We need a small, unarmed fixed-wing electric drone for air-to-air camera contests. It scores by keeping another aircraft in its camera's picture, so the view ahead has to be clear and it has to hold its aim. The buyer is a student contest workshop that assembles, repairs and flies its own aircraft. They want twelve a year. Think mid-priced: they will break some, so one damaged section shouldn't mean a new aircraft, but a cheap toy won't do the job.

Plan on a quarter of an hour in the air at an average draw of 220 W, from the 14.8 V packs they already charge. It should cruise at 16 to 20 m/s, still fly at 13 m/s, and take 5 g in a turn. Aim for 2.9 kg ready to fly. It takes off from tarmac and lands there again without a launcher or a net, and it has to take a 3 g landing. Summer days reach 35 °C. The pit bay has room for 1.8 m of span, 1.4 m of length and 0.75 m of height. Taken apart, nothing may be longer than 1.1 m, or it won't go in the car.

It has to carry their vision kit: a 19 mm square camera with an M12 lens, and a 100 x 80 mm computer with its holes on 86 x 58 mm, which takes 5 V and up to 10 W. A marshal must be able to cut every drive from outside, without tools and without opening anything. If the motor's supply blows in the air, the controls must stay alive for a glide. Pilots change the battery between rounds, also without tools.

The designer's answer:

**Keeping the propeller out of the picture**

My weight sum comes to about 3.33 kg, above the 2.9 kg target, so I size for the heavier aircraft. It weighs 33 N, lifts 163 N in a 5 g turn and lands with 98 N at 3 g.

A propeller in the nose would turn a 254 mm disc in front of the camera, so it goes behind. The simplest pusher is a flying wing. On a straight wing, though, the flaps that control pitch lie only about 0.1 m behind the balance point, while a tail gives me 0.63 m. For steady aim I take the tail. It cannot pass through the propeller, so two carbon booms carry it, 500 mm apart and 90 mm above the propeller's axis. That leaves 126 mm between the blade tips' circle and each boom.

The 10 x 6 inch propeller sits directly on the motor. At 12,000 rpm its pitch speed is 0.152 m x 200/s = 30 m/s, enough above the 20 m/s cruise. The motor's rated 0.37 N·m is 465 W there.

The tail is an inverted V, 48° from level. Upright fins would leave the boom ends to be tied by a separate tailplane. Here the two panels meet at the top and close the frame themselves, with only two moving flaps. The panels total 0.116 m². Resolved for their slope, they give tail volumes of about 0.4 in pitch and 0.07 in yaw, which is ordinary for a stable aircraft.

**A wing that comes apart**

The wing spans 1,600 mm, with chords of 300 mm at the root and 140 mm at the tip, so 0.35 m². At 13 m/s it needs a lift coefficient of 33 / (0.613 x 13² x 0.352) = 0.9, or 0.97 in air at 35 °C. Whether the wing reaches that before it stalls has yet to be worked out. The root is 59 mm deep, and the wing at the spar's end still 28, which leaves ample room for the spar; the boom sockets stand partly out of the skin.

One carbon tube, 16 mm outside, 14 mm inside and 1,000 mm long, runs through the middle. Half the lift, 82 N, acts 0.32 m outboard of the pod's bolts. That makes 26 N·m on a section modulus of 166 mm³, or 158 MPa. Roll-wrapped tube with mostly lengthwise fibres bears about 400 or more, which the supplier must confirm. An 8 mm rear tube stops the panels turning about the main one. The outer panels slide off at 300 mm from the centre after one screw each.

For twelve aircraft a year I print the wing and the pod's skin from nylon powder. Moulded laminate would be lighter, but every shape needs its mould, and ribs, sleeves and hinge lugs then have to be bonded in. Printing makes them in one piece with 0.8 mm wing skins. It asks for ways out for the powder, hence the slots in the tips and the 8 mm holes below. The spars cross ribs that nobody can see, so each sleeve has a funnel. Nylon grows about 1 mm over half a metre in 20 °C, carbon hardly at all. The spars are therefore bonded only at the left root, and the panels slide on them elsewhere.

Each aileron is about 360 x 48 mm. Even the full dynamic pressure of 20 m/s on one face gives 245 Pa x 0.0173 m² x 0.024 m = 0.10 N·m. A 0.35 N·m servo through a 12 mm arm and a 17 mm horn gives 0.50 N·m at stall, and I count on a third of that, 0.17. The tail flaps also need 0.10 N·m. Slim servos in the boom ends turn them directly, with 0.13 N·m on the same basis, so no rods hang in the airstream there.

**Getting wheel loads into a thin pod**

Taking off unaided means wheels. I choose a nose wheel and two main wheels on one arch of 7075 aluminium, 6 mm thick, which is also the spring. With 49 N on each wheel, 217 mm out from the section beside the bolts, a 13 mm wide strip sees 136 MPa. A landing on one wheel doubles that, and drag makes it about 340, against a yield near 500; the 2 mm corners at the bolt ears still need their own sum. The legs sweep 20 mm aft, which puts the axles 92 mm behind the estimated balance point. With that point 330 mm high, the aircraft tips back at just over 15°; straight legs would give 12°.

Drag at half the landing load, 49 N at 240 mm below the floor, twists the arch's seat with 12 N·m. The 1 mm floor cannot take that. A 6 mm plywood plate and two upright 3 mm keels carry it to the main and rear frames. All the frames are laser-cut birch plywood, which needs no tooling and locates itself by tabs. Spruce longerons join them.

The nose leg is an 8 mm 7075 bar in two plastic bushes. A drag of 10 N on the nose wheel gives about 50 MPa at the lower bush. Turning the standing wheel takes roughly 0.8 x 6.7 N x 10 mm = 0.05 N·m, and the steering has 0.41 at stall.

**Current, heat and leads**

A quarter of an hour at 220 W is 55 Wh. A 5 Ah pack holds 74 Wh. At 500 g it also sets the balance, so it lies in the nose against a foam buffer. A second layer of foam moves it aft for trim.

All current but the cell monitor's passes a loop plug that is pulled from under the belly. The 60 A fuse lies only in the motor's branch. Two 6 V rails feed the servos, with one tail flap on each, so losing a rail does not take both.

Air enters beside the camera, passes the battery and the computer and leaves through the belly cover. The speed controller's fins stand out through that cover. The computer has its own fan, because on the ground there is no airstream. Plus and minus run side by side to keep the compass quiet. Aileron leads part at the wing seams. Tail leads run inside the booms and plug in under the wing.

**Building and repairing it**

The plywood skeleton is glued up with the motor on it and set on the floor. Landing gear, camera and radios follow while the sides are open, then the shells. The boards go in through the hatch and are screwed from below. The wing takes four M4 bolts from above, and the complete tail slides into the wing on its booms with one bolt each. The propeller goes on last. Nose cone, outer wings, tail and landing gear can each be replaced alone; the glued pod only as a whole.

**Check against the brief**

- Clear view: met, nothing turns ahead of the camera. Holding aim: to be tested; I expect about 0.5° of play at the ailerons.
- Quarter of an hour at 220 W and 14.8 V: met by capacity, 55 of 74 Wh, with a 5 Ah pack of 145 x 50 x 33 mm. The buyer must say whether the present packs match. Whether cruise needs no more is to be tested.
- 16 to 20 m/s, flight at 13 m/s and take-off from tarmac: to be tested.
- 5 g: to be tested. The spar holds by calculation; the printed ribs at the bolts need a load test.
- 2.9 kg: missed by about 15%, the price of printed nylon. Before release the buyer must either accept 3.33 kg or pay for moulds for a laminate wing and pod skin, which would have to save 0.43 kg; I still have to work that out, and the model still has the printed nylon wing and pod skin.
- 3 g landing: to be tested. The arch holds by calculation, its corners aside; the glued joints, and the nose leg if it touches first, need a drop test.
- 35 °C: to be tested. I estimate 80 °C at the speed controller at 45 A. Its limit, and the battery's and computer's temperatures, must be established before release.
- Pit bay: met, 1,600 x 1,246 x 672 mm in 1,800 x 1,400 x 750.
- Longest piece: met, 1,000 of 1,100 mm, the spar in the left inner wing.
- Vision kit: met, both units have their mounts. The 5 V rail gives 15 W; computer and fan take 10.7, which leaves 4.3 for the camera.
- Marshal's cut-off: met. Only the battery's cell monitor stays live.
- Controls after the motor's fuse opens: met. A fault in the battery lead would still stop everything. That stays open: it takes a separate battery for the controls, which the model lacks and which must also lie behind the cut-off.
- Battery change without tools: met, with two thumb screws, three straps, the main plug and the balance plug. The tail stand, still to be drawn, goes under first.
- Twelve a year: no moulds or dies needed. Price: not costed; printing and bought units must be priced first.
- One damaged section: met. Even a broken pod leaves the wing, tail and landing gear to be used again.

With the battery and hatch out, only about 7° of tip-back is left. The remaining 27 N act 41 mm ahead of the axles, so a push of about 2 N on the tail would sit the aircraft down. Each aircraft therefore needs a tail stand, which isn't in the model yet: a plywood trestle 560 mm wide and, with its foam pad, 375 mm high. It goes under both booms, just ahead of the tail fairings, before the hatch is opened, and stays there until battery and hatch are back. The booms pass 7 mm above it, so it catches them after about 1°.

design.py (build123d, millimetres) builds the pieces and their assembly, and ends with product, the parts list, where each made piece names the folder of its shop programs. Its other words: bodies: what moves as one, the first standing still; joins: how the copies of a body hold; joints: a tree, each at 0 in the pose drawn; loops: pins that close a linkage; rolls: how it runs on the floor; cables: drawn only; order: each copy with the way it comes from, and how far; show: about six seconds of the product at work; along: threaded on before the wire is fixed; carries: the load of its use; yearly: how many are made in a year; spec: the ratings, loads, sizes and flows of such a product; drives: what moves each axis; balances: it walks, flies, swims or balances. Part 1 of 4:

FILE: design.py
"""Devrim V3: a twin-boom pusher drone for air-to-air camera contests.

x runs to the right wing, y forward from the main spar, z up from the runway.
"""

import math
from functools import cache

from build123d import *


LENGTH = 1246
HEIGHT = 672
GLUE = 0.1  # bond line
SKIN = 0.8

# Wing
HALF_SPAN = 800
SEAM_X = 300
WING_Z = 388.5
ROOT_DEPTH, TIP_DEPTH = 59, 10
ROOT_CHORD, TIP_CHORD = 300, 140
CAMBER = 0.02
TRAILING_EDGE = 1.2
SPAR_AT = 0.3  # share of the chord
MAIN_SPAR = (16, 14, 1000)  # outside, bore, length
REAR_SPAR = (8, 6, 700)
REAR_SPAR_Y = -80
SPAR_PLAY = 0.35
COLLAR_L, COLLAR_WALL, FUNNEL = 4, 1.2, 3  # a sleeve round the spars at each rib, with a funnel toward the root
ENTRY_L, SPAR_GRIP, SPAR_ROOM = 10, 15, 4  # a panel's first sleeve; a spar's end in its last, and the room beyond for heat movement
END_RIB = 1
RIB_BORDER = 3.5
BAY_RIBS, STRINGERS, STRINGER_H = (82, 135, 187), (0.62, 0.76), 4  # they keep the skins from buckling under the tail's twist
WING_BOLT_X, WING_BOLT_Y = 30, (58, -60)
WELL_D, WELL_FLOOR = 8.4, 8
BOLT_RIB = 1  # the pod hangs on this rib, which is a full web from well to well
TIP_SLOTS, TIP_SLOT_W = [(16, 24), (-26, 40)], 5  # y and length: through these and the ribs' windows a lance clears the powder from end to end
ESCAPE_HOLES, ESCAPE_D = [(585, 22), (585, -35), (680, 16), (680, -25)], 8  # under each side of the shear web in the bays beyond the spar; they drain the wing too
TONGUE_Y, TONGUE_Z = -40, -12  # the tongue that locks the outer panel
TONGUE = (16, 14, 6)
LOCK_X, LOCK_SEAT = SEAM_X + 9, 2.5
LEAD_HOLE = (11, -30, 14)  # x, y and diameter in the lower skin
SEAM_PLUG_Y, SEAM_SLEEVE, RIB_HOLE = -22, 6, 12  # the aileron lead's connector in the end rib, and its way through the booms' ribs
TAIL_PORT, PORT_DIP = (228, -140, -13), 25  # the ruddervator lead's socket, open to the hand under the wing
PITOT_X, PITOT_D, PITOT_L, PITOT_GRIP = -280, 6, 150, 20  # in free air, half a chord ahead of the left wing
NIPPLE_D, NIPPLE_L, HOSE_D, HOSE_HOLE = 2, 6, 3, (-46, 32, 10)  # the hoses leave outboard of the bolts' rib

# Ailerons
HINGE_AT = 0.75
AILERON_X, AILERON_L = 360, 360
AILERON_GAP, SHROUD = 1, 3.6
AILERON_LUGS = (10, 180, 330)
LUG_W, LUG_D, LUG_PLAY = 4, 6.4, (0.3, 0.7, 0.7)  # only the first lug locates the aileron
HINGE_ROD_L, HINGE_ROD_END = 400, 342
LUG_HOLE, ROD_FUNNEL, ROD_LAND, ROD_LEAD, TIP_HOLE = 2.1, 2.5, 3, 0.5, 4  # drilled; the rod meets a funnel at each hidden wall, and a lead-in at each open one
AILERON_HORN = 17
AILERON_SERVO = (45, 62, -6.4)  # from the hinge line's inner end
COVER_TILT = -4.4  # follows the lower skin
COVER = (-26, 25, -15, 26)  # x0, x1, y0, y1 about the servo's axis
SERVO_BAY = (-19, 18, -12.5, 23.5)
COVER_SCREWS = [(-22.5, 5.5), (21.5, 5.5)]
COVER_SEAT, COVER_GAP = 1.2, 0.3

# Servos and their links
SERVO_L, SERVO_W = 23, 12
SERVO_UP, SERVO_DOWN, SERVO_BOSS = 6, 17, 4
SERVO_EARS, SERVO_EAR_T = 32.4, 2
SERVO_MID = (SERVO_L - SERVO_W) / 2
SERVO_HOLES = (SERVO_MID - 14, SERVO_MID + 14)
ARM, ARM_T, ARM_TOP = 12, 2, 14
WIRE_D, WIRE_BEND, WIRE_LEG, WIRE_PLAY = 2, 3, 6, 0.3
WIRE_FIT = 2.05  # drilled: arms, horns and each aileron's first knuckle
SHORT_LINK = 45
KEEPER_W, KEEPER_T, KEEPER_REACH, KEEPER_CLIP, KEEPER_MOUTH, KEEPER_SWING = 4.2, 1.2, 10, 3, 1.4, 25
SLIM_L, SLIM_W, SLIM_UP, SLIM_DOWN, SLIM_BOSS = 23.5, 8, 4, 13, 1  # the tail's servos
SLIM_EARS, SLIM_EAR_T, SLIM_MID = 32, 1.5, 7.25
SLIM_HOLES = (SLIM_MID - 14, SLIM_MID + 14)
SPLINE_D, SPLINE_L, SPLINE_TEETH = 3.9, 3.4, 25
BLADE_HUB, BLADE_TIP, BLADE_REACH, BLADE_TOP, BLADE_FLOAT = 3, 2, 11, 10.2, 0.6  # their metal arms: two radii, length, height, and end float on the spline
LEAD_SOCKET, LEAD_PLUG, LEAD_INSERTED, LEAD_GRIP = (9.4, 4.2, 14), (7.8, 2.6, 14), 8, 0.04  # three-pin connectors at 2.54
PILOT, CLEAR_TAPPING = 1.7, 2.4  # for 2.2 tapping screws
INSERT_D, INSERT_L = 4, 4  # M3 heat-set inserts
CLEAR_M3, CLEAR_M4 = 3.4, 4.5

# Pod: half ellipses on a flat belly; heights are above the belly
BELLY_Z = 265
POD_W, POD_H = 276, 168
STERN_W, STERN_H = 110, 108
NOSE_Y, CROWN_Y, STERN_Y = 480, 150, -220
NOSE_REACH = 338  # half axis of the nose's ellipse
POD_WALL = 1
POD_SEAM_Y, LAP = 104, 7  # the printer's room sets this seam
CONE_Y, CONE_LAP = 362, 5  # the nose cone comes off for the camera and the steering
CONE_LUG_Y, CONE_LUG_IN, CONE_LUG = (378, 452), 8, (6.4, 7.5)
CONE_STAYS = [(-45, 104), (45, 104)]  # x and height of the two screws that tie its top to the front frame
DECK_H, RIM_W, RIM_T = 118, 8, 1.2  # the hatch's seat
FLANGE_W = 6
WING_GAP = 0.3
HATCH_END_Y = 34  # the hatch, its two hooks and its two thumb screws
HATCH_HOOKS, HATCH_SCREWS = [(-86, 125), (86, 125)], [(-60, 315), (60, 315)]
EAR_R, EAR_T, HOOK_W, HOOK_T, HOOK_PLAY = 6.3, 3, 5, 3, 0.25
HATCH_SEAT, HATCH_HOLE, BOSS_D, HATCH_WAY_Y = 12, 3.8, 8.6, 230
NOSE_FACE = 2
CAMERA_H, CAMERA_Y, CAMERA_W = 20, 456, 19
WINDOW_D, WINDOW_T = 18, 1
INLET_X, INLET_H, INLET = 28, 13, (28, 16)  # cooling air: half the area of the outlets
BRACKET_SCREWS = (-6, 6)

# Plywood frame inside the pod
FLOOR_T, PLY, THICK_PLY = 1, 3, 6
FRONT_FRAME_Y, MAIN_FRAME_Y, REAR_FRAME_Y = 357, 100, -85  # front faces
FRAME_BORDER, FRAME_SILL = 9, 22
FRAME_TOP, REAR_FRAME_TOP, TOWER_TOP, TOWER_W = 115, 98, 130, 40
TAB = 16
FLOOR_TABS = {FRONT_FRAME_Y: (-70, 70), MAIN_FRAME_Y: (-104, 104), REAR_FRAME_Y: (0,)}
STICK, STICK_X, STICK_PLAY, STICK_EASE = 6, 22, 0.2, 0.4  # spruce longerons
LOWER_STICK_H, UPPER_STICK_H = FLOOR_T + THICK_PLY, 70
LOWER_STICK_L = FRONT_FRAME_Y - STERN_Y - PLY
UPPER_STICK_L = REAR_FRAME_Y - STERN_Y - PLY
TRAY_H = LOWER_STICK_H + STICK
TRAY_Z = BELLY_Z + TRAY_H + PLY
FLOOR_Z = BELLY_Z + FLOOR_T
LEDGE_X, SPINE_WINDOW, BEAM_W = 34, 28, 14  # the front tray is as wide as the battery, but for a ledge under its connector
REAR_TRAY_Z = BELLY_Z + TRAY_H + FLOOR_T  # this tray is only a shelf for the radios, of the floor's plywood
SADDLE_H, SADDLE_RAIL = 84, 12
NOSE_STICK_X, NOSE_STICK_H, NOSE_STICK_LAP = 46, SADDLE_H - STICK, 12  # they lead the nose leg's push back into the saddle, and leave the battery 18 a side for fingers
NOSE_STICK_L = FRONT_FRAME_Y - MAIN_FRAME_Y + PLY + NOSE_STICK_LAP
DOUBLER_Y = FRONT_FRAME_Y - 2 * PLY  # the rear face of the front frame's doubler
DOUBLER_EDGE = [(29, 52), (53, 72)]  # half width and height, where it widens from the bearing block to the nose longerons
GEAR_PLATE, GEAR_TAB_X = (110, 50), 47
GEAR_PRONG, GEAR_SLOT = (22, 22), 20  # two forked prongs on the gear plate hold the keels by their cheeks, so that the glue works in shear
KEEL_HEIGHTS, KEEL_TAB, KEEL_HOLES = (29, 38, 16), (9, 8), [(-8, 20, 15), (15, 17, 14), (37, 15, 12), (57, 13, 10)]  # rear, peak and front; the tab's height and size; y, height and diameter
TEE_HOLE, TEE_RELIEF, TEE_ROOM = 5.5, (6, 1.2), (8, 4.5)  # a relief beyond each barrel lets the bolt clamp the wood; room beside the flange and over the bolt's end
SHELF, SHELF_Y = (TOWER_W, 48), 116

# Equipment
BATTERY, PAD_T, BUFFER_T = (50, 145, 33), 2, 5
BATTERY_Y = DOUBLER_Y - BUFFER_T - BATTERY[1] / 2  # the pack stands against a foam buffer on the flat of the doubler
SUNK_HEAD_D = 8  # the two screws that lie in line with the pack are sunk through the doubler
STRAP_W, STRAP_T, STRAP_Y = 20, 1.2, (245, 330)
STANDOFF, PCB, BOARD_CORNER, BOARD_HOLE, DRIVER_HOLE = 10, 1.6, 3, 3.2, 8
COMPUTER_AT, COMPUTER_PITCH = (80, 154), (58, 86)  # behind the battery, so that its ports have room for their plugs
COMPUTER_PORTS, PORT_X, PORT = (-26, -10, 6, 24), -31, (16, 13, 14)
SINK_X, SINK_H, SINK_THREAD = 4, 24, 8
FAN_S, FAN_T, FAN_PITCH, FAN_BORE, FAN_HUB, FAN_STRUT = 30, 10, 24, 27.6, 16, 1.8  # it cools the computer on the ground too
FAN_SCREWS, FAN_HEADER = [(-FAN_PITCH / 2, -FAN_PITCH / 2), (FAN_PITCH / 2, FAN_PITCH / 2)], (16, -42)
POWER_AT, POWER_PITCH, POWER_BOARD = (-78, 255), (56, 116), (64, 124)
INLET_PLUG, SIGNAL_PLUG, COMPUTER_PLUG, VIDEO_PLUG = (25, -46), (-8, -56), (-27, 35), (26.5, 44)  # pin 1, on the power board
SERVO_PLUGS = [(x, -43) for x in range(-20, 13, 8)]
AUTOPILOT_Y, AUTOPILOT_PITCH, DAMPER = 10, 30.5, (9, 9, 6)  # the 30.5 square of flight controllers, and the soft pads under its corners
ISOLATOR, ISOLATOR_WELL, WELL_WALL = (8.4, 16), (42, 22, 14), 1.2  # XT60, with room for finger and thumb
ISOLATOR_AT = (-72, MAIN_FRAME_Y - PLY - ISOLATOR_WELL[1] / 2 - WELL_WALL)  # against the main frame, which takes the plug's push
ARMING_AT, ARMING_D = (64, 60), 7
BATTERY_PLUG_AT, PLUG_L, PLUG_PITCH, CUP_L, PLUG_STRAP_W = (-24, 146), 12, 7.2, 4, 10  # XT60
FUSE_AT, FUSE_L, FUSE_STUDS, TAP_FUSE_AT = (-64, 154), 48, 30, (-82, 152)  # under the hatch's opening, with a straight way down to both studs and to the blade
SENSOR_AT, MONITOR_AT = (-106, 156), (0, 156)
ESC_Y, ESC_L, ESC_SINK, ESC_SINK_Y = -134, 68, (27.2, 44, 4), -6  # its fins stand out through the belly cover, in the airstream
RECEIVER_AT, TELEMETRY_AT, AIRSPEED_AT, SATELLITE_Y = (28, 66), (24, -50), (-28, 66), 119
VIDEO_AT = (-INLET_X, 420)  # in the jet of the left inlet

# Belly cover under the speed controller and the motor's screws
BELLY_COVER, BELLY_COVER_Y = (80, 106), -151
BELLY_SCREWS = (66, 90)
CLEAT, CLEAT_NECK, CLEAT_TAB = (19, 48, 12), 9, 6  # from x, to x, width; a neck with a tab reaches the next frame
OUTLET_W, OUTLETS = 9, [(-13, -34, 26), (0, -34, 26), (13, -34, 26), (-30, 0, 56), (30, 0, 56)]  # air slots: x, y, length

# Motor and propeller
MOTOR_H, MOTOR_D = 40, 42
MOTOR_L, MOTOR_BASE_D, MOTOR_BASE_T, STATOR_D, STATOR_L = 36, 38, 5, 35, 20
MOTOR_SCREWS = [(-12.5, 0), (12.5, 0), (0, -9.5), (0, 9.5)]  # the 19 and 25 cross pattern
PHASE_HOLE = (11.5, -11.5, 8)
CROSS_T = 2
PROP_SEAT, PROP_SHAFT = 40, 6  # M6 propeller seat
PROP_D, PROP_PITCH, BLADE_W, PROP_ANGLE = 254, 152, 26, -12  # a 10 x 6 inch pusher
PROP_HUB_D, PROP_HUB_L = 18, 10

# Booms and tail. In the tail's frame x runs up the left panel from the boom's axis, and z outward.
BOOM_X, BOOM_Z, BOOM_D = 250, 395, 25
BOOM_WALL, BOOM_Y, BOOM_L = 0.5, -95, 465  # carbon tube; its wall and length
BOOM_BOLT, BOOM_SCREW, BOOM_OUTLET = 10, 15, 105  # from the front, the rear and the front end
GROMMET, BOOM_KEY, PLUG_NOSE = (7, 10, 14), 3, 5  # bore, hole and flange; the key and the nose of the boom's plug
BOOM_BORE, PRINT_PLAY, PLUG_WEB = BOOM_D - 2 * BOOM_WALL, 0.45, 7
SOCKET_D, SOCKET_L, SOCKET_NOSE, SOCKET_RIB = 27.5, 87, 45, 11  # the boom's socket in the wing, between two ribs
SOCKET_Y = BOOM_Y + PLUG_NOSE
BOOM_BOLT_TOP, BOOM_BOLT_L = 15, 35
TAIL_ANGLE, TAIL_T, TAIL_MID = 48, 6, -7
TAIL_SKIN, TAIL_CORE, EDGE_TONGUE = 0.4, 5, 2
CORE_WINDOWS, CORE_WINDOW, CORE_PITCH, CORE_WINDOW_Y = 9, (25, 94), 31.5, 70
TAIL_HINGE_Y, STAB_CHORD, FLAP_CHORD = -706, 130, 50
STAB_ROOT, STAB_L = 19, 322
STAB_MID = STAB_ROOT + STAB_L / 2
TENON_Y, TENON_L, TENON_W, TENON_PLAY = (20, 104), 16, 24, 0.3  # the fairings' tenons between the skins
KNUCKLES, KNUCKLE_D, KNUCKLE_Z = (110, 250), 7, -2.5
KNUCKLE_W, KNUCKLE_CHEEK, KNUCKLE_PLAY, KNUCKLE_RAMP, HINGE_PIN_L = 3, 2.5, (0.25, 0.8), 11, 10  # only the lower hinge locates the flap
HINGE_BLOCK, HINGE_HOLE, HINGE_FLOAT = (18, 19), 2.3, 1.5
FLAP_GAP, FLAP_BEVEL = 0.6, 3.6  # the ruddervators' outline
FLAP_ROOT, FLAP_TOP, FLAP_RAKE = 13.5, 340, 6
FLAP_HUB_L, BLADE_LEAN = 3.5, 24  # the servo's arm lies in the flap's root
TAIL_SERVO_X = FLAP_ROOT + ARM_T - BLADE_TOP  # the servo lies inside the fairing, on the hinge line
TAIL_COVER_X, TAIL_COVER_Y, TAIL_COVER_SCREWS, TAIL_COVER_SEAT = -4, (-33, 18), (-29, 14), 1.5
FAIRING_END, SPIGOT_L = -54, 30
FAIRING_FRONT = BOOM_Y - BOOM_L - TAIL_HINGE_Y
APEX_D = 29
APEX_L = 200
APEX_Z = HEIGHT - APEX_D / 2
APEX_END = NOSE_Y - LENGTH - TAIL_HINGE_Y

# Landing gear
WHEEL_D, WHEEL_W, HUB_D = 50, 20, 28
AXLE_Z = WHEEL_D / 2
AXLE_D, AXLE_L, WHEEL_PLAY, REAMED_5 = 5, 16, 0.2, 5.03
ARCH_W, ARCH_R, ARCH_T, FOOT_Z = 508, 200, 6, 15
ARCH_Y, ARCH_ROOT, ARCH_FOOT = -60, 13, 9  # place, and widths along y
ARCH_RAKE = 20  # the legs sweep aft, for a tip-back angle of 15 degrees
ARCH_BOLTS, ARCH_EAR, ARCH_SINK, FOOT_R = (80, 25), 14, 9, 4
KEEL_X = ARCH_BOLTS[0] / 2  # a keel stands over each pair of bolts
LEG_D = 8
LEG_Y = 370
FORK_W, FORK_T, FORK_R, FORK_TOP = 50, 6, 20, 84
FORK_DEPTH, LEG_SPIGOT, SPIGOT_PLAY = 12, 6, 0.03
FORK_LEG_X = (FORK_W - FORK_T) / 2
SPACER_D = 16
SPACER_L = (FORK_W - WHEEL_W) / 2 - FORK_T - WHEEL_PLAY
RING_D, RING_L, LEG_FLAT, REAMED_8 = 16, 8, 0.5, 8.03  # collar and steering arm
TILLER, TILLER_W, FINGER, FINGER_W, TILLER_FILLET = 14, 6, 10.3, 4, 3.2  # the steering arm's lever and its stop finger
STEERING_STOP = 40
BLOCK_Z, BLOCK_L, BLOCK_W, BLOCK_T, BLOCK_TOP, BLOCK_WEB = 277, 43, 42, 5, 53, 14  # nose bearing block
BUSH_D, BUSH_L, BUSH_FLANGE, BUSH_GRIP = 10, 7.5, 1, 0.08
BLOCK_BOLTS = [(x, z) for x in (-16, 16) for z in (8, 47)]
COLLAR_Z = BLOCK_Z - BUSH_FLANGE - RING_L
TILLER_Z = BLOCK_Z + BLOCK_L + BUSH_FLANGE + 0.2
LEG_Z = FORK_TOP - FORK_T
LEG_L = 252
SET_SCREW_Z = (COLLAR_Z + RING_L / 2, TILLER_Z + (RING_L - ARM_T) / 2)
STEERING_SERVO_Z = TILLER_Z + RING_L - ARM_TOP

UP = (Align.CENTER, Align.CENTER, Align.MIN)
DOWN = (Align.CENTER, Align.CENTER, Align.MAX)
SIDES = (-1, 1)


def slab(x0, x1, y0, y1, z0, z1):
    """A box between those planes."""
    return Solid.make_box(x1 - x0, y1 - y0, z1 - z0, Plane((x0, y0, z0)))


def rod(d, start, end):
    """A cylinder from one point to another."""
    way = Vector(end) - Vector(start)
    return Solid.make_cylinder(d / 2, way.length, Plane(start, z_dir=way))


def mouth(d, lead, at, toward):
    """The lead-in of a bore that runs from that point toward the other."""
    return Solid.make_cone(d / 2 + lead, d / 2, lead, Plane(at, z_dir=Vector(toward) - Vector(at)))


def funnel_boss(d, x, end):
    """Round a hinge rod's hole from x to its end, and round the funnel before it."""
    return rod(d + 2 * (ROD_FUNNEL + SKIN), (x - ROD_FUNNEL, 0, 0), (end, 0, 0))


def lead_in(d, x, lead):
    """Of a hinge rod's hole, from x outboard."""
    return mouth(d, lead, (x, 0, 0), (x + lead, 0, 0))


def lever(hub, tip, reach):
    """Two circles of those radii, the second that far along y, and their tangents."""
    with BuildSketch() as outline:
        Circle(hub)
        with Locations((0, reach)):
            Circle(tip)
        lean = math.asin((hub - tip) / reach)
        Polygon(*[(side * r * math.cos(lean), y + r * math.sin(lean)) for side in (1, -1) for r, y in ((hub, 0), (tip, reach))[::side]], align=None)
    return outline.sketch


def mirrored(part):
    with BuildPart() as other:
        add(part.mirror(Plane.YZ))
    return other.part


def opposite(place):
    """The same place on the other side of the aircraft."""
    plane = Plane(place)
    flip = lambda v: Vector(-v.X, v.Y, v.Z)
    return Plane(flip(plane.origin), -flip(plane.x_dir), flip(plane.z_dir)).location


def spot(place, *point):
    return (place * Pos(*point)).position


# ---------------------------------------------------------------- wing (origin: the main spar's axis at the root)

def chord(x):
    return ROOT_CHORD + (TIP_CHORD - ROOT_CHORD) * abs(x) / HALF_SPAN


def depth(x):
    return ROOT_DEPTH + (TIP_DEPTH - ROOT_DEPTH) * abs(x) / HALF_SPAN


def foil(x, u, side):
    """A point of the NACA four-digit section at share u of the chord; side 1 is the top, -1 the bottom, 0 the mean line."""
    half = 5 * depth(x) * (0.2969 * math.sqrt(u) - 0.126 * u - 0.3516 * u**2 + 0.2843 * u**3 - 0.1036 * u**4) + u * TRAILING_EDGE / 2
    mean = 4 * CAMBER * chord(x) * (u * (1 - u) - SPAR_AT * (1 - SPAR_AT))
    return Vector(x, chord(x) * (SPAR_AT - u), mean + side * half)


def foil_at(x, y, side):
    return foil(x, SPAR_AT - y / chord(x), side)


def foil_wire(x, inset):
    """The section at x, that far inside the skin."""
    last = 1 - inset / depth(x) if inset > 0 else 1
    shares = [(1 - math.cos(math.pi * k / 14)) / 2 for k in range(1, 12)] + [(0.89 + last) / 2, last]

    def inside(u, side):
        way = (foil(x, u + 1e-4, side) - foil(x, u - 1e-4, side)).normalized()
        return foil(x, u, side) + Vector(0, -way.Z, way.Y) * side * inset

    points = [*(inside(u, 1) for u in shares[::-1]), foil(x, 0, 0) - Vector(0, 1.5 * inset, 0), *(inside(u, -1) for u in shares)]
    steps = [0, 0.8, *range(2, 25), 25.2, 26]
    return Wire([Edge.make_spline(points, parameters=steps), Edge.make_line(points[-1], points[0])])


@cache
def wing_body(stations, inset=0):
    return Solid.make_loft([foil_wire(x, inset) for x in stations], ruled=True)


def rib(x, thickness, windows):
    """A rib at x with its windows (from y, to y)."""
    with BuildPart() as web:
        with BuildSketch(Plane.YZ.offset(x)):
            Rectangle(2 * ROOT_CHORD, 2 * ROOT_DEPTH)
            for y0, y1 in windows:
                ys = (y0, (y0 + y1) / 2, y1) if y1 - y0 > 30 else (y0, y1)
                with BuildSketch(mode=Mode.PRIVATE) as window:
                    Polygon(*[(y, foil_at(x, y, side).Z - side * (RIB_BORDER + SKIN)) for side in SIDES for y in ys[::-side]], align=None)
                    fillet([v for v in window.vertices() if min(abs(v.X - y0), abs(v.X - y1)) < 0.01], 2)
                add(window.sketch, mode=Mode.SUBTRACT)
        extrude(amount=thickness)
    return web.part


def collars(y, spar, lands, wall=0):
    """Along the spar at y, a sleeve with its funnel at each (x, length); with no wall, their bores."""
    r = (spar[0] + SPAR_PLAY) / 2 + wall
    with BuildPart() as sleeves:
        with BuildSketch():
            for x, length in lands:
                Polygon((x - FUNNEL, y), (x + length, y), (x + length, y + r), (x, y + r), (x - FUNNEL, y + r + FUNNEL), align=None)
        revolve(axis=Axis((0, y, 0), (1, 0, 0)))
    return sleeves.solids()


def collar_at(x):
    return x + (SKIN - COLLAR_L) / 2, COLLAR_L


def stringer(u, side, end):
    """Stands inside one skin at share u of the chord, from the root to x = end."""
    with BuildPart() as strip:
        for x in (0, end):
            with BuildSketch(Plane.YZ.offset(x)):
                with Locations((foil(x, u, side).Y, foil(x, u, side).Z)):
                    Rectangle(SKIN, 2 * STRINGER_H)
        loft()
    return strip.part


def socket_sleeve(length, more):
    """Round a lead's socket whose mouth is on z = 0, facing z."""
    w, t = LEAD_SOCKET[0] / 2 + more, LEAD_SOCKET[1] / 2 + more
    return slab(-w, w, -t, t, -length, 0)


BOTH_SPARS = [(0, MAIN_SPAR), (REAR_SPAR_Y, REAR_SPAR)]
SEAM_PLUG = Pos(SEAM_X, SEAM_PLUG_Y, 0) * Rot(0, 90, 0)
PORT_PLUG = Pos(TAIL_PORT) * Rot(90 + PORT_DIP, 0, 0)
PITOT_SEAT = Pos(foil(PITOT_X, 0, 0) + Vector(0, 2, 0)) * Rot(-90, 0, 0)
WING = Pos(0, 0, WING_Z)
WING_SEAT = BELLY_Z + SADDLE_H + THICK_PLY - WING_Z
BOOM_AXIS = BOOM_Z - WING_Z


@cache
def make_right_inner_panel():
    socket_end, bolt_y = SOCKET_Y - SOCKET_L, BOOM_Y - BOOM_BOLT
    bolt_top = BOOM_AXIS + BOOM_BOLT_TOP
    bolt_end = bolt_top - BOOM_BOLT_L
    inboard, outboard = BOOM_X - SOCKET_RIB, BOOM_X + SOCKET_RIB - SKIN  # two full webs tie the boom's socket to both spars
    ribs = [
        (0, END_RIB, [(14, 76), (-70, -14), (-165, -90)]),
        (WING_BOLT_X - BOLT_RIB / 2, BOLT_RIB, [(-160, -90)]),
        *[(x, SKIN, [(14, 0.24 * chord(x)), (-70, -14), (-0.53 * chord(x), -90)]) for x in BAY_RIBS],
        (inboard, SKIN, [(14, 60)]),
        (outboard, SKIN, [(14, 58)]),
        (SEAM_X - END_RIB, END_RIB, [(14, 56), (-70, -50), (-100, -90)]),
    ]
    lands = [(FUNNEL, ENTRY_L), *[collar_at(x) for x, *_ in ribs[1:-1]], (SEAM_X - COLLAR_L, COLLAR_L)]
    with BuildPart() as socket:  # the boom's socket, with a nose that sinks into the top skin
        with BuildSketch(Plane.XY.offset(BOOM_AXIS)):
            with Locations((BOOM_X, SOCKET_Y)):
                Ellipse(SOCKET_D / 2, SOCKET_NOSE)
                Rectangle(SOCKET_D, SOCKET_L, align=(Align.CENTER, Align.MAX))
            split(bisect_by=Plane.YZ.offset(BOOM_X))
        revolve(axis=Axis((BOOM_X, 0, BOOM_AXIS), (0, 1, 0)))
    wells = [rod(WELL_D + 2.4, (WING_BOLT_X, y, WING_SEAT), (WING_BOLT_X, y, ROOT_DEPTH)) for y in WING_BOLT_Y]
    with BuildPart() as room:
        add(wing_body((-1, SEAM_X + 1), SKIN))
        add([rib(*row) for row in ribs], mode=Mode.SUBTRACT)
        add([sleeve for y, spar in BOTH_SPARS for sleeve in collars(y, spar, lands, COLLAR_WALL)], mode=Mode.SUBTRACT)
        add([stringer(u, side, inboard) for u in STRINGERS for side in SIDES], mode=Mode.SUBTRACT)
        add([*wells, SEAM_PLUG * socket_sleeve(SEAM_SLEEVE, 1), rod(SOCKET_D, (BOOM_X, socket_end, BOOM_AXIS), (BOOM_X, SOCKET_Y + END_RIB, BOOM_AXIS))], mode=Mode.SUBTRACT)
    with BuildPart() as panel:
        add(wing_body((0, SEAM_X)))
        add(socket.part)
        add(room.part, mode=Mode.SUBTRACT)
        add(PORT_PLUG * socket_sleeve(LEAD_SOCKET[2], 1.2))
        add([rod(WELL_D + 2, (WING_BOLT_X, y, WING_SEAT), (WING_BOLT_X, y, 0)) for y in WING_BOLT_Y])  # feet on the saddle
        add(rod(BOSS_D, (BOOM_X, bolt_y, bolt_end), (BOOM_X, bolt_y, bolt_top)))
        with BuildSketch(Plane.XY.offset(TONGUE_Z)) as tongue:
            with Locations((SEAM_X - END_RIB, TONGUE_Y)):
                Rectangle(TONGUE[0] + END_RIB, TONGUE[1], align=(Align.MIN, Align.CENTER))
            fillet(tongue.vertices().group_by(Axis.X)[-1], 4)
            with Locations((LOCK_X, TONGUE_Y)):
                Circle(INSERT_D / 2, mode=Mode.SUBTRACT)
        extrude(amount=TONGUE[2])
        holes = [bore for y, spar in BOTH_SPARS for bore in collars(y, spar, lands)]
        holes.append(rod(BOOM_D + SPAR_PLAY, (BOOM_X, socket_end - 1, BOOM_AXIS), (BOOM_X, SOCKET_Y, BOOM_AXIS)))
        holes.append(mouth(BOOM_D + SPAR_PLAY, 0.4, (BOOM_X, socket_end, BOOM_AXIS), (BOOM_X, SOCKET_Y, BOOM_AXIS)))
        holes.append(rod(RIB_HOLE, (inboard - 1, SEAM_PLUG_Y, 0), (outboard + 2, SEAM_PLUG_Y, 0)))
        holes.append(rod(LEAD_HOLE[2], (WING_BOLT_X - 1, LEAD_HOLE[1], 0), (WING_BOLT_X + 1, LEAD_HOLE[1], 0)))
        holes.append(rod(CLEAR_M3, (BOOM_X, bolt_y, bolt_end), (BOOM_X, bolt_y, bolt_top)))
        holes.append(rod(INSERT_D, (BOOM_X, bolt_y, bolt_end), (BOOM_X, bolt_y, bolt_end + INSERT_L + 1)))
        holes.append(rod(LEAD_HOLE[2], (*LEAD_HOLE[:2], -ROOT_DEPTH), (*LEAD_HOLE[:2], 0)))
        holes += [SEAM_PLUG * socket_sleeve(SEAM_SLEEVE + 1, GLUE), PORT_PLUG * socket_sleeve(LEAD_SOCKET[2] + 1, GLUE)]
        for y in WING_BOLT_Y:
            holes.append(rod(WELL_D, (WING_BOLT_X, y, WING_SEAT + WELL_FLOOR), (WING_BOLT_X, y, ROOT_DEPTH)))
            holes.append(rod(CLEAR_M4, (WING_BOLT_X, y, WING_SEAT), (WING_BOLT_X, y, 0)))
            holes.append(rod(TEE_RELIEF[0], (WING_BOLT_X, y, WING_SEAT), (WING_BOLT_X, y, WING_SEAT + TEE_RELIEF[1])))  # over the tee nut's barrel
        add(holes, mode=Mode.SUBTRACT)
    return panel.part


def make_left_inner_panel():
    """The right one's mirror image, with a seat for the pitot tube and a way out for its hoses."""
    seat = PITOT_SEAT.position
    with BuildPart() as panel:
        add(make_right_inner_panel().mirror(Plane.YZ))
        add(slab(PITOT_X - END_RIB / 2, PITOT_X + END_RIB / 2, seat.Y - PITOT_GRIP, seat.Y, -ROOT_DEPTH, ROOT_DEPTH) & wing_body((-SEAM_X, 0), SKIN / 2))
        add(PITOT_SEAT * rod(PITOT_D + 3, (0, 0, 0), (0, 0, -PITOT_GRIP)))
        bore = [rod(PITOT_D + 3 * GLUE, (0, 0, 0), (0, 0, -PITOT_GRIP)), mouth(PITOT_D + 3 * GLUE, 0.4, (0, 0, 0), (0, 0, -1))]
        add([*(PITOT_SEAT * hole for hole in bore), rod(HOSE_HOLE[2], (*HOSE_HOLE[:2], -ROOT_DEPTH), (*HOSE_HOLE[:2], -ROOT_DEPTH / 4))], mode=Mode.SUBTRACT)
    return panel.part


HINGE_START = foil(AILERON_X, HINGE_AT, 0)
HINGE_WAY = (foil(HALF_SPAN, HINGE_AT, 0) - HINGE_START).normalized()
HINGE = Plane(HINGE_START, HINGE_WAY, HINGE_WAY.cross(Vector(0, 1, 0))).location  # x along the right aileron's hinge line
COVER_PLACE = HINGE * Pos(AILERON_SERVO) * Rot(COVER_TILT, 0, 0)
HORN_X, FIRST_KNUCKLE = AILERON_SERVO[0] + ARM_TOP - ARM_T, AILERON_LUGS[0] + LUG_W + 2
REAR_SPAR_RIB = (REAR_SPAR[2] - SPAR_GRIP) / 2
along_hinge = lambda x: (x - AILERON_X) / HINGE_WAY.X
WING_WALLS = (along_hinge(REAR_SPAR_RIB) - 1, -AILERON_GAP - ROD_LAND)  # what the hinge rod meets out of sight, in the wing and in the aileron
AILERON_WALLS = (HORN_X, *(x - LUG_W - 1 for x in AILERON_LUGS[1:]))
PRINT_LEAN = Rot(0, 45, 0)  # the outer panel lies across the printer's diagonal


def aileron_nose(along):
    """The radius of the aileron's round nose, that far along its hinge."""
    x = spot(HINGE, along, 0, 0).X
    return 0.49 * (foil(x, HINGE_AT, 1) - foil(x, HINGE_AT, -1)).length


def aileron_wire(along, inset):
    """The aileron's section square to its hinge: a round nose and two straight flanks."""
    a, b = (spot(HINGE.inverse(), foil(x, 1, 0)) for x in (0, HALF_SPAN))
    tail = a + (b - a) * ((along - a.X) / (b.X - a.X))
    r, back, lean = aileron_nose(along), math.hypot(tail.Y, tail.Z), math.atan2(-tail.Z, -tail.Y)
    wedge = math.asin((r - TRAILING_EDGE / 2) / back)
    back -= inset / math.tan(wedge)
    r -= inset
    at = lambda y, z: Vector(along, y * math.cos(lean) - z * math.sin(lean), y * math.sin(lean) + z * math.cos(lean))
    top, bottom = (at(-r * math.sin(wedge), side * r * math.cos(wedge)) for side in (1, -1))
    corners = [bottom, at(-back, -TRAILING_EDGE / 2), at(-back, TRAILING_EDGE / 2), top]
    return Wire([Edge.make_three_point_arc(top, at(r, 0), bottom), *(Edge.make_line(p, q) for p, q in zip(corners, corners[1:]))])


def aileron_bay(more):
    """The room for the aileron in plan, grown by more."""
    x0, x1 = -AILERON_GAP - more, AILERON_L + AILERON_GAP + more
    with BuildPart() as bay:
        with BuildSketch():
            Polygon((x0, -ROOT_CHORD), (x1, -ROOT_CHORD), *[(x, aileron_nose(x) + 0.7 + more) for x in (x1, x0)], align=None)
        extrude(amount=ROOT_DEPTH, both=True)
    return bay.part


@cache
def outer_panel():
    """The right outer panel where it lies in the wing."""
    main_end, rear_end = MAIN_SPAR[2] / 2, REAR_SPAR[2] / 2
    ribs = [
        (SEAM_X, END_RIB, [(14, 56), (-70, -14), (-100, -90)]),
        (REAR_SPAR_RIB, SKIN, [(14, 54), (-70, -14)]),
        (432, SKIN, [(14, 48), (-76, -14)]),
        (main_end - SPAR_GRIP / 2, SKIN, [(14, 44), (-72, -14)]),
        (595, SKIN, [(6, 38), (-60, -6)]),
        (690, SKIN, [(5, 20), (-32, -5)]),
    ]
    entry = (SEAM_X + FUNNEL, ENTRY_L)  # the last sleeves are open at the far end, so that no spar bottoms in the cold
    lands = [[entry, *[collar_at(x) for x, *_ in ribs[1:3]], (main_end - SPAR_GRIP, SPAR_GRIP)], [entry, (rear_end - SPAR_GRIP, SPAR_GRIP)]]
    seat = -SERVO_W / 2
    with BuildPart() as frame:  # the servo cover's seat and screw bosses
        add(slab(COVER[0] - 1.3, COVER[1] + 1.3, COVER[2] - 1.3, COVER[3] + 1.3, seat - 8, seat + 1.2))
        add([rod(6, (x, y, seat), (x, y, seat + 6)) for x, y in COVER_SCREWS])
    with BuildPart() as lugs:
        for x in AILERON_LUGS:
            with BuildSketch(Plane.YZ.offset(x - LUG_W / 2)):
                Circle(LUG_D / 2)
                Rectangle(aileron_nose(x) + 1.2, LUG_D, align=(Align.MIN, Align.CENTER))
            extrude(amount=LUG_W)
    with BuildPart() as room:
        add(wing_body((SEAM_X - 1, HALF_SPAN - SKIN), SKIN))
        add([rib(*row) - HINGE * aileron_bay(SKIN / 2) for row in ribs], mode=Mode.SUBTRACT)
        add([sleeve for (y, spar), row in zip(BOTH_SPARS, lands) for sleeve in collars(y, spar, row, COLLAR_WALL)], mode=Mode.SUBTRACT)
        add(slab(main_end + SPAR_ROOM, HALF_SPAN - 25, -SKIN / 2, SKIN / 2, -ROOT_DEPTH, ROOT_DEPTH), mode=Mode.SUBTRACT)  # shear web beyond the spar
        add(HINGE * (aileron_bay(SKIN) - aileron_bay(0)), mode=Mode.SUBTRACT)
        add([HINGE * funnel_boss(LUG_HOLE, x, x + ROD_LAND - SKIN / 2) for x in WING_WALLS], mode=Mode.SUBTRACT)
        add([COVER_PLACE * frame.part, rod(BOSS_D + 1, (LOCK_X, TONGUE_Y, -ROOT_DEPTH), (LOCK_X, TONGUE_Y, TONGUE_Z))], mode=Mode.SUBTRACT)
    with BuildPart() as panel:
        add(wing_body((SEAM_X, HALF_SPAN)))
        add(room.part, mode=Mode.SUBTRACT)
        add(HINGE * slab(-AILERON_GAP, AILERON_L + AILERON_GAP, -ROOT_CHORD, SHROUD, -ROOT_DEPTH, ROOT_DEPTH), mode=Mode.SUBTRACT)
        add(HINGE * lugs.part)
        holes = [bore for (y, spar), row in zip(BOTH_SPARS, lands) for bore in collars(y, spar, row)]
        holes.append(HINGE * rod(LUG_HOLE, (HINGE_ROD_END - HINGE_ROD_L - 10, 0, 0), (HINGE_ROD_END, 0, 0)))
        holes += [HINGE * lead_in(LUG_HOLE, x - ROD_FUNNEL, ROD_FUNNEL) for x in WING_WALLS]
        holes += [HINGE * lead_in(LUG_HOLE, x - LUG_W / 2, ROD_LEAD) for x in AILERON_LUGS]
        holes.append(HINGE * rod(TIP_HOLE, (AILERON_L, 0, 0), (along_hinge(HALF_SPAN) + 1, 0, 0)))  # for the long drill, and for the powder behind the last rib
        holes += [rod(ESCAPE_D, (x, y, -ROOT_DEPTH), (x, y, 0)) for x, y in ESCAPE_HOLES]
        holes.append(HINGE * rod(8, (HINGE_ROD_END - HINGE_ROD_L - 10, 0, 0), (HINGE_ROD_END - HINGE_ROD_L + 5, 0, 0)))  # room for pliers to twist the rod out
        holes.append(COVER_PLACE * slab(COVER[0] - COVER_GAP, COVER[1] + COVER_GAP, COVER[2] - COVER_GAP, COVER[3] + COVER_GAP, seat - 8, seat))
        holes.append(COVER_PLACE * slab(*SERVO_BAY, seat - 1, seat + 2))
        holes += [COVER_PLACE * rod(PILOT, (x, y, seat - 1), (x, y, seat + 7)) for x, y in COVER_SCREWS]
        holes.append(slab(SEAM_X - 1, SEAM_X + TONGUE[0] + 1, TONGUE_Y - TONGUE[1] / 2 - 0.3, TONGUE_Y + TONGUE[1] / 2 + 0.3, TONGUE_Z, 0))
        holes.append(rod(HATCH_HOLE, (LOCK_X, TONGUE_Y, -ROOT_DEPTH), (LOCK_X, TONGUE_Y, 0)))
        holes.append(rod(6.4, (LOCK_X, TONGUE_Y, -ROOT_DEPTH), (LOCK_X, TONGUE_Y, TONGUE_Z - LOCK_SEAT)))
        add(holes, mode=Mode.SUBTRACT)
        with BuildSketch(Plane.YZ.offset(HALF_SPAN)):
            for y, length in TIP_SLOTS:
                with Locations((y, foil_at(HALF_SPAN, y, 0).Z)):
                    SlotOverall(length, TIP_SLOT_W)
        extrude(amount=-2 * SKIN, mode=Mode.SUBTRACT)
    return panel.part


@cache
def make_right_outer_panel():
    with BuildPart() as panel:
        add(outer_panel().transform_shape(Matrix((PRINT_LEAN * Pos(-SEAM_X, 0, 0)).wrapped.Transformation())))
    return panel.part


def make_left_outer_panel():
    return mirrored(make_right_outer_panel())


@cache
def make_right_aileron():
    with BuildPart() as room:
        add(Solid.make_loft([aileron_wire(x, SKIN) for x in (SKIN, AILERON_L - SKIN)], ruled=True))
        add([slab(x - LUG_W - 1, x + LUG_W + 1, -LUG_D + 1.5, 20, -20, 20) for x in AILERON_LUGS], mode=Mode.SUBTRACT)  # knuckles
        add(slab(HORN_X, HORN_X + ARM_T, -14, 20, -20, 20), mode=Mode.SUBTRACT)  # the horn's rib
        add([funnel_boss(HINGE_HOLE, x, x + 1) for x in AILERON_WALLS], mode=Mode.SUBTRACT)
        add(rod(WIRE_FIT + 2 * (ROD_LEAD + SKIN), (0, 0, 0), (AILERON_LUGS[0] - LUG_W, 0, 0)), mode=Mode.SUBTRACT)  # a tube from the root to the first knuckle
    with BuildPart() as aileron:
        add(Solid.make_loft([aileron_wire(x, 0) for x in (0, AILERON_L)], ruled=True))
        with BuildSketch(Plane.YZ.offset(HORN_X)):
            with Locations((0, -AILERON_HORN)):
                Circle(3)
            Polygon((-14, -4), (-2.2, -AILERON_HORN - 2), (2.8, -AILERON_HORN + 1), (-4, -4), align=None)
            with Locations((0, -AILERON_HORN)):
                Circle(WIRE_FIT / 2, mode=Mode.SUBTRACT)
        extrude(amount=ARM_T)
        add(room.part, mode=Mode.SUBTRACT)
        holes = [slab(x - LUG_W / 2 - play, x + LUG_W / 2 + play, -LUG_D / 2 - 0.6, 20, -20, 20) for x, play in zip(AILERON_LUGS, LUG_PLAY)]
        holes += [rod(WIRE_FIT, (-1, 0, 0), (FIRST_KNUCKLE, 0, 0)), rod(HINGE_HOLE, (FIRST_KNUCKLE, 0, 0), (HINGE_ROD_END + 1, 0, 0))]
        holes += [lead_in(HINGE_HOLE, x - ROD_FUNNEL, ROD_FUNNEL) for x in AILERON_WALLS] + [lead_in(WIRE_FIT, 0, ROD_LEAD)]
        holes += [lead_in(d, x + LUG_W / 2 + play, ROD_LEAD) for d, x, play in zip((WIRE_FIT, HINGE_HOLE, HINGE_HOLE), AILERON_LUGS, LUG_PLAY)]
        holes += [rod(8, (-1, -13, -0.6), (2, -13, -0.6)), rod(4.4, (AILERON_L - 2, 0, 0), (AILERON_L + 1, 0, 0))]  # ways out for the powder; the drill comes in by the second
        add(holes, mode=Mode.SUBTRACT)
    return aileron.part


def make_left_aileron():
    return mirrored(make_right_aileron())


@cache
def make_right_servo_cover():
    """Flush with the lower skin; the servo lies on it, screwed to two posts."""
    seat = -SERVO_W / 2
    with BuildPart() as cover:
        add(slab(*COVER, seat - 8, seat))
        add(COVER_PLACE.inverse() * wing_body((SEAM_X, HALF_SPAN)), mode=Mode.INTERSECT)
        with BuildSketch(Plane.YZ):
            for y in SERVO_HOLES:
                with Locations((y + math.copysign(0.6, y), -1.5)):
                    Rectangle(5.8, SERVO_W - 3)
                with Locations((y, 0)):
                    Circle(PILOT / 2, mode=Mode.SUBTRACT)
        extrude(amount=-6)
        with BuildSketch(Plane.XY.offset(seat)):
            with Locations((ARM_TOP - 3, 0)):
                RectangleRounded(8, 22, 2)  # for the arm
            with Locations(*COVER_SCREWS):
                Circle(CLEAR_TAPPING / 2)
        extrude(amount=-8, mode=Mode.SUBTRACT)
        add([rod(4.8, (x, y, seat - 8), (x, y, seat - COVER_SEAT)) for x, y in COVER_SCREWS], mode=Mode.SUBTRACT)
    return cover.part


def make_left_servo_cover():
    return mirrored(make_right_servo_cover())


# ---------------------------------------------------------------- pod (origin: on the belly, under the main spar)

POD = Pos(0, 0, BELLY_Z)
FAR = 500


def pod_size(y, inset=0):
    """Half width and height of the pod at y, that far inside the skin: an ellipsoid ahead of the crown, an S-curve behind."""
    def skin(y):
        if y > CROWN_Y:
            full = math.sqrt(1 - ((y - CROWN_Y) / NOSE_REACH) ** 2)
            return POD_W / 2 * full, POD_H * full
        full = (1 + math.cos(math.pi * (CROWN_Y - y) / (CROWN_Y - STERN_Y))) / 2
        return (STERN_W + (POD_W - STERN_W) * full) / 2, STERN_H + (POD_H - STERN_H) * full

    return tuple(here - inset * math.hypot(1, ahead - behind) for behind, here, ahead in zip(skin(y - 0.5), skin(y), skin(y + 0.5)))


def pod_half_width(y, height):
    a, b = pod_size(y)
    return a * math.sqrt(1 - (height / b) ** 2)


def pod_stations(y0, y1):
    """Sections from y0 to y1, closer toward the nose."""
    ys = [STERN_Y + (CROWN_Y - STERN_Y) * k / 10 for k in range(10)] + [CROWN_Y + NOSE_REACH * math.sin(k / 9) for k in range(12)]
    return [y0, *([y for y in ys if y0 + 4 < y < y1 - 4] or [(y0 + y1) / 2]), y1]


@cache
def pod_body(y0, y1, inset=0):
    wires = []
    for y in pod_stations(y0, y1):
        a, b = pod_size(y, inset)
        dome = Edge.make_ellipse(b, a, Plane((0, y, 0), (0, 0, 1), (0, 1, 0)), -90, 90)
        wires.append(Wire([dome, Edge.make_line(dome @ 1, dome @ 0)]))
    return Solid.make_loft(wires)


def plan(points):
    """A face in plan: a smooth line through the right side's points (x, y), and its mirror image."""
    with BuildSketch() as face:
        with BuildLine():
            Spline(points)
            Spline([(-x, y) for x, y in points])
            for x, y in (points[0], points[-1]):
                Line((-x, y), (x, y))
        make_face()
    return face.sketch


def wing_room(gap):
    return Pos(0, 0, WING_Z - BELLY_Z) * wing_body((-POD_W, 0, POD_W), -gap)

@cache
def deck_opening():
    """What is open under the hatch and the wing: all but a rim, and ears for the hatch's hooks and screws."""
    edge = [(pod_half_width(y, DECK_H) - RIM_W - more, y) for y, more in ((84, 0), (150, 0), (215, 0), (270, 0), (315, 1), (348, 3), (367, 6))]
    saddle = [(pod_half_width(y, WING_Z - BELLY_Z + foil_at(75, y, -1).Z) - RIM_W - 6, y) for y in (-105, -70, -30, 10, 45)]
    with BuildPart() as opening:
        with BuildSketch(Plane.XY.offset(SADDLE_H)):
            add(plan(saddle + edge))
            with Locations(*HATCH_HOOKS, *HATCH_SCREWS):
                Circle(EAR_R, mode=Mode.SUBTRACT)
        extrude(amount=DECK_H + RIM_T + 0.5 - SADDLE_H)
    return opening.part


CONE_SCREWS = [(side * pod_size(y, CONE_LUG_IN)[0], y) for y in CONE_LUG_Y for side in SIDES]


@cache
def pod_shell(wall):
    """The three sections of the shell in one: open below, at the stern, and under the hatch and the wing."""
    flange_ys = pod_stations(STERN_Y + 2 * PLY + 2, NOSE_Y - 1)
    with BuildPart() as flange:  # lies on the floor
        with BuildSketch():
            with Locations((0, (flange_ys[0] + flange_ys[-1]) / 2)):
                Rectangle(FAR, flange_ys[-1] - flange_ys[0] - 0.2)
            add(plan([(pod_size(y, FLANGE_W)[0], y) for y in flange_ys]), mode=Mode.SUBTRACT)
            with Locations((0, POD_SEAM_Y + LAP / 2)):
                Rectangle(FAR, LAP + 2, mode=Mode.SUBTRACT)
        extrude(amount=FLOOR_T + POD_WALL)
    with BuildPart() as lugs:  # for the nose cone's screws
        with BuildSketch():
            with Locations(*[(x + math.copysign(CONE_LUG_IN, x), y) for x, y in CONE_SCREWS]):
                SlotCenterToCenter(2 * CONE_LUG_IN, CONE_LUG[0])
        extrude(amount=FLOOR_T + CONE_LUG[1])
    with BuildPart() as room:
        add(pod_body(STERN_Y - 1, NOSE_Y - NOSE_FACE, wall))
        add(lugs.part, mode=Mode.SUBTRACT)
        add([*flange.solids(), slab(-FAR, FAR, 0, FAR, DECK_H - RIM_T, FAR), wing_room(WING_GAP + RIM_T)], mode=Mode.SUBTRACT)
        add(slab(-FAR, FAR, -120, 1, DECK_H - RIM_T, FAR), mode=Mode.SUBTRACT)
        add(deck_opening())
        add(slab(-FAR, FAR, FRONT_FRAME_Y - PLY - 2, CONE_Y - 1, FRAME_TOP + GLUE, FAR), mode=Mode.SUBTRACT)  # the bridge on the front frame
        add([rod(BOSS_D, (x, y, DECK_H - 8), (x, y, DECK_H)) for x, y in HATCH_SCREWS], mode=Mode.SUBTRACT)
        add([rod(2 * EAR_R - 0.4, (x, y, DECK_H - EAR_T), (x, y, DECK_H)) for x, y in HATCH_HOOKS], mode=Mode.SUBTRACT)
    with BuildPart() as shell:
        add(pod_body(STERN_Y, NOSE_Y))
        add([slab(-FAR, FAR, -FAR, FAR, -1, FLOOR_T), slab(-FAR, FAR, -120, FAR, DECK_H, FAR), wing_room(WING_GAP)], mode=Mode.SUBTRACT)
        add(room.part, mode=Mode.SUBTRACT)
    return shell.part


def lip(seam, length, inset):
    """Reaches forward from that seam, under the next section's skin."""
    start = seam - 3.5
    with BuildPart() as strip:
        add(pod_body(start, seam + length, inset))
        add(pod_body(start, seam, POD_WALL / 2))
        add(pod_body(start - 1, seam + length + 1, inset + POD_WALL), mode=Mode.SUBTRACT)
        add(slab(-FAR, FAR, -FAR, FAR, FLOOR_T + 2, DECK_H - RIM_T - 2), mode=Mode.INTERSECT)
    return strip.part


def make_nose_cone():
    """Screwed to the floor below and, by two hollow stays, to the front frame above: together they make a box."""
    with BuildPart() as stays:
        for x, h in CONE_STAYS:
            add([rod(BOSS_D, (x, FRONT_FRAME_Y, h), (x, NOSE_Y, h)), slab(x - 0.6, x + 0.6, CONE_Y + CONE_LAP + 1, NOSE_Y, h, DECK_H - RIM_T / 2)])
        add(pod_body(FRONT_FRAME_Y - 1, NOSE_Y, POD_WALL / 2), mode=Mode.INTERSECT)
    with BuildPart() as cone:
        add(pod_shell(SKIN))
        split(bisect_by=Plane.XZ.offset(-CONE_Y - COVER_GAP), keep=Keep.BOTTOM)
        add(stays.solids())
        add([rod(INSERT_D, (x, FRONT_FRAME_Y, h), (x, FRONT_FRAME_Y + 20, h)) for x, h in CONE_STAYS], mode=Mode.SUBTRACT)
        with BuildSketch(Plane.XZ.offset(-NOSE_Y)):
            with Locations((0, CAMERA_H)):
                Circle(WINDOW_D / 2 + GLUE)
        extrude(amount=WINDOW_T, mode=Mode.SUBTRACT)
        with BuildSketch(Plane.XZ.offset(-NOSE_Y)):
            with Locations((0, CAMERA_H)):
                Circle(WINDOW_D / 2 - 1.5)
            with Locations(*[(side * INLET_X, INLET_H) for side in SIDES]):
                SlotOverall(*INLET)
        extrude(amount=NOSE_Y - CAMERA_Y - 5, mode=Mode.SUBTRACT)
        add([rod(PILOT, (x, y, 0), (x, y, FLOOR_T + CONE_LUG[1] - 1)) for x, y in CONE_SCREWS], mode=Mode.SUBTRACT)
    return cone.part


def make_nose_shell():
    with BuildPart() as shell:
        add(pod_shell(SKIN))
        split(bisect_by=Plane.XZ.offset(-POD_SEAM_Y), keep=Keep.BOTTOM)
        split(bisect_by=Plane.XZ.offset(-CONE_Y), keep=Keep.TOP)
        add(lip(CONE_Y, CONE_LAP, SKIN + COVER_GAP))
        with Locations(*[(x, y, DECK_H) for x, y in HATCH_SCREWS]):
            Hole(INSERT_D / 2, 6.8)
    return shell.part


def make_rear_shell():
    with BuildPart() as shell:
        add(pod_shell(POD_WALL))
        split(bisect_by=Plane.XZ.offset(-POD_SEAM_Y), keep=Keep.TOP)
        add(lip(POD_SEAM_Y, LAP, SKIN + GLUE))
    return shell.part


def make_hatch():
    """It slides aft until its hooks lie under the rim's ears; two thumb screws hold it there."""
    with BuildPart() as hooks:
        for x, y in HATCH_HOOKS:
            back, toe = y + EAR_R + 2 * HOOK_PLAY, DECK_H - EAR_T - HOOK_PLAY
            with BuildSketch(Plane.YZ.offset(x)):
                Polygon((y, toe - 1), (y, toe - HOOK_T), (back + HOOK_T, toe - HOOK_T), (back + HOOK_T, POD_H), (y, POD_H), (y, DECK_H + RIM_T / 2), (back, DECK_H + RIM_T / 2), (back, toe), (y + 2, toe), align=None)
            extrude(amount=-math.copysign(HOOK_W, x))
        add(pod_body(POD_SEAM_Y, CROWN_Y, POD_WALL / 2), mode=Mode.INTERSECT)
    with BuildPart() as room:
        add(pod_body(STERN_Y - 1, NOSE_Y - NOSE_FACE, SKIN))
        add(slab(-FAR, FAR, POD_SEAM_Y - 10, FAR, -1, DECK_H + RIM_T), mode=Mode.SUBTRACT)
        add(deck_opening())
        add([rod(BOSS_D, (x, y, DECK_H), (x, y, POD_H)) for x, y in HATCH_SCREWS], mode=Mode.SUBTRACT)
    with BuildPart() as hatch:
        add(pod_body(STERN_Y, NOSE_Y))
        add(slab(-FAR, FAR, HATCH_END_Y, FAR, DECK_H, FAR), mode=Mode.INTERSECT)
        add(wing_room(WING_GAP), mode=Mode.SUBTRACT)
        add(room.part, mode=Mode.SUBTRACT)
        add([*hooks.solids(), *(rod(BOSS_D, (x, y, DECK_H), (x, y, DECK_H + HATCH_SEAT)) for x, y in HATCH_SCREWS)])
        with Locations(*[(x, y, POD_H) for x, y in HATCH_SCREWS]):
            CounterBoreHole(HATCH_HOLE / 2, 3.4, POD_H - DECK_H - HATCH_SEAT)
    return hatch.part


def make_camera_window():
    with BuildPart() as window:
        Cylinder(WINDOW_D / 2, WINDOW_T, align=UP)
    return window.part


# ---------------------------------------------------------------- plywood frame (flat pieces lie in x and y)

def rounded_polygon(points, radius):
    with BuildSketch() as face:
        Polygon(*points, align=None)
        fillet(face.vertices(), radius)
    return face.sketch


def slots(places, width, height, play=GLUE):
    """Slots for tabs or sticks of that size, with their bond line."""
    with BuildSketch() as cut:
        with Locations(*places):
            Rectangle(width + play, height + play)
    return cut.sketch


def stick_holes(height, x=STICK_X):
    return slots([(side * x, height + STICK / 2) for side in SIDES], STICK, STICK, STICK_PLAY)


def cleat_slots():
    return slots([(side * BELLY_SCREWS[0] / 2, FLOOR_T + THICK_PLY / 2) for side in SIDES], CLEAT_TAB, THICK_PLY)


def frame_outline(y, top, wall=POD_WALL):
    """A frame whose front face is at y: it fits the skin, clears the shell's flange, and has tabs into the floor."""
    a, b = min(pod_size(y, wall + GLUE), pod_size(y - PLY, wall + GLUE))
    foot = min(pod_size(y, FLANGE_W + 0.5)[0], pod_size(y - PLY, FLANGE_W + 0.5)[0])
    with BuildSketch() as outline:
        Ellipse(a, b)
        with Locations((0, (FLOOR_T + top) / 2)):
            Rectangle(2 * foot, top - FLOOR_T, mode=Mode.INTERSECT)
        with Locations(*[(x, FLOOR_T) for x in FLOOR_TABS[y]]):
            Rectangle(TAB, 2 * FLOOR_T)
        add(stick_holes(LOWER_STICK_H), mode=Mode.SUBTRACT)
    return outline.sketch


def side_windows(y, inner):
    """The two windows of a frame that lie outside the edge given by those points, from its foot up."""
    a, b = pod_size(y, FRAME_BORDER)
    low, high = inner[0][1], inner[-1][1]
    edge = [(min(a * math.sqrt(1 - (h / b) ** 2), a - FLANGE_W), h) for h in (low + (high - low) * k / 3 for k in range(4))]
    right = rounded_polygon([*edge, *inner[::-1]], 4)
    return [right, right.mirror(Plane.YZ)]


def nose_gear_holes():
    """Through the front frame and its doubler: the tray's tab, the nose longerons and the bearing block's bolts."""
    with BuildSketch() as holes:
        add([slots([(0, TRAY_H + PLY / 2)], TAB, PLY), stick_holes(NOSE_STICK_H, NOSE_STICK_X)])
        with Locations(*[(x, BLOCK_Z - BELLY_Z + z) for x, z in BLOCK_BOLTS]):
            Circle(CLEAR_M3 / 2)
    return holes.sketch


def in_line(z):
    """Whether the bearing block's bolt at that height lies ahead of the battery."""
    return BLOCK_Z + z < TRAY_Z + PAD_T + BATTERY[2]


def make_front_frame():
    with BuildPart() as frame:
        with BuildSketch():
            add(frame_outline(FRONT_FRAME_Y, FRAME_TOP, SKIN))
            add(side_windows(FRONT_FRAME_Y, [(DOUBLER_EDGE[0][0], FRAME_SILL - 8), *DOUBLER_EDGE, (DOUBLER_EDGE[1][0], 94)]), mode=Mode.SUBTRACT)
            with Locations((0, 98)):
                RectangleRounded(68, 18, 6, mode=Mode.SUBTRACT)
            add(nose_gear_holes(), mode=Mode.SUBTRACT)
            with Locations(*CONE_STAYS):
                Circle(CLEAR_M3 / 2, mode=Mode.SUBTRACT)
        extrude(amount=PLY)
    return frame.part


def make_front_doubler():
    """Doubles the frame where the nose leg bends it, from the floor to the nose longerons."""
    right = [(DOUBLER_EDGE[0][0], FLOOR_T), *DOUBLER_EDGE, (DOUBLER_EDGE[1][0], SADDLE_H + 4)]
    with BuildPart() as doubler:
        with BuildSketch():
            add(rounded_polygon([*right, *[(-x, h) for x, h in right[::-1]]], 2))
            add([nose_gear_holes(), stick_holes(LOWER_STICK_H)], mode=Mode.SUBTRACT)
            with Locations(*[(x, BLOCK_Z - BELLY_Z + z) for x, z in BLOCK_BOLTS if in_line(z)]):
                Circle(SUNK_HEAD_D / 2, mode=Mode.SUBTRACT)
        extrude(amount=PLY)
    return doubler.part


def saddle_slots():
    return slots([(side * WING_BOLT_X, SADDLE_H + THICK_PLY / 2) for side in SIDES], SADDLE_RAIL, THICK_PLY)


def keel_slots():
    return slots([(side * KEEL_X, KEEL_TAB[0]) for side in SIDES], PLY, KEEL_TAB[1], STICK_PLAY)


def make_main_frame():
    with BuildPart() as frame:
        with BuildSketch():
            add(frame_outline(MAIN_FRAME_Y, FRAME_TOP))
            with Locations((0, FRAME_TOP)):  # the tower under the satellite receiver
                Rectangle(TOWER_W, TOWER_TOP - FRAME_TOP, align=(Align.CENTER, Align.MIN))
                Rectangle(TAB, TOWER_TOP - FRAME_TOP + PLY, align=(Align.CENTER, Align.MIN))
            add(side_windows(MAIN_FRAME_Y, [(NOSE_STICK_X + 9, h) for h in (FRAME_SILL - 6, FRAME_TOP - FRAME_BORDER)]), mode=Mode.SUBTRACT)
            add(rounded_polygon([(-44, FRAME_SILL), (44, FRAME_SILL), (44, 66), (17, 78), (17, 106), (-17, 106), (-17, 78), (-44, 66)], 4), mode=Mode.SUBTRACT)
            add([slots([(0, TRAY_H + PLY / 2)], TAB, PLY), keel_slots(), saddle_slots(), stick_holes(NOSE_STICK_H, NOSE_STICK_X)], mode=Mode.SUBTRACT)
        extrude(amount=PLY)
    return frame.part
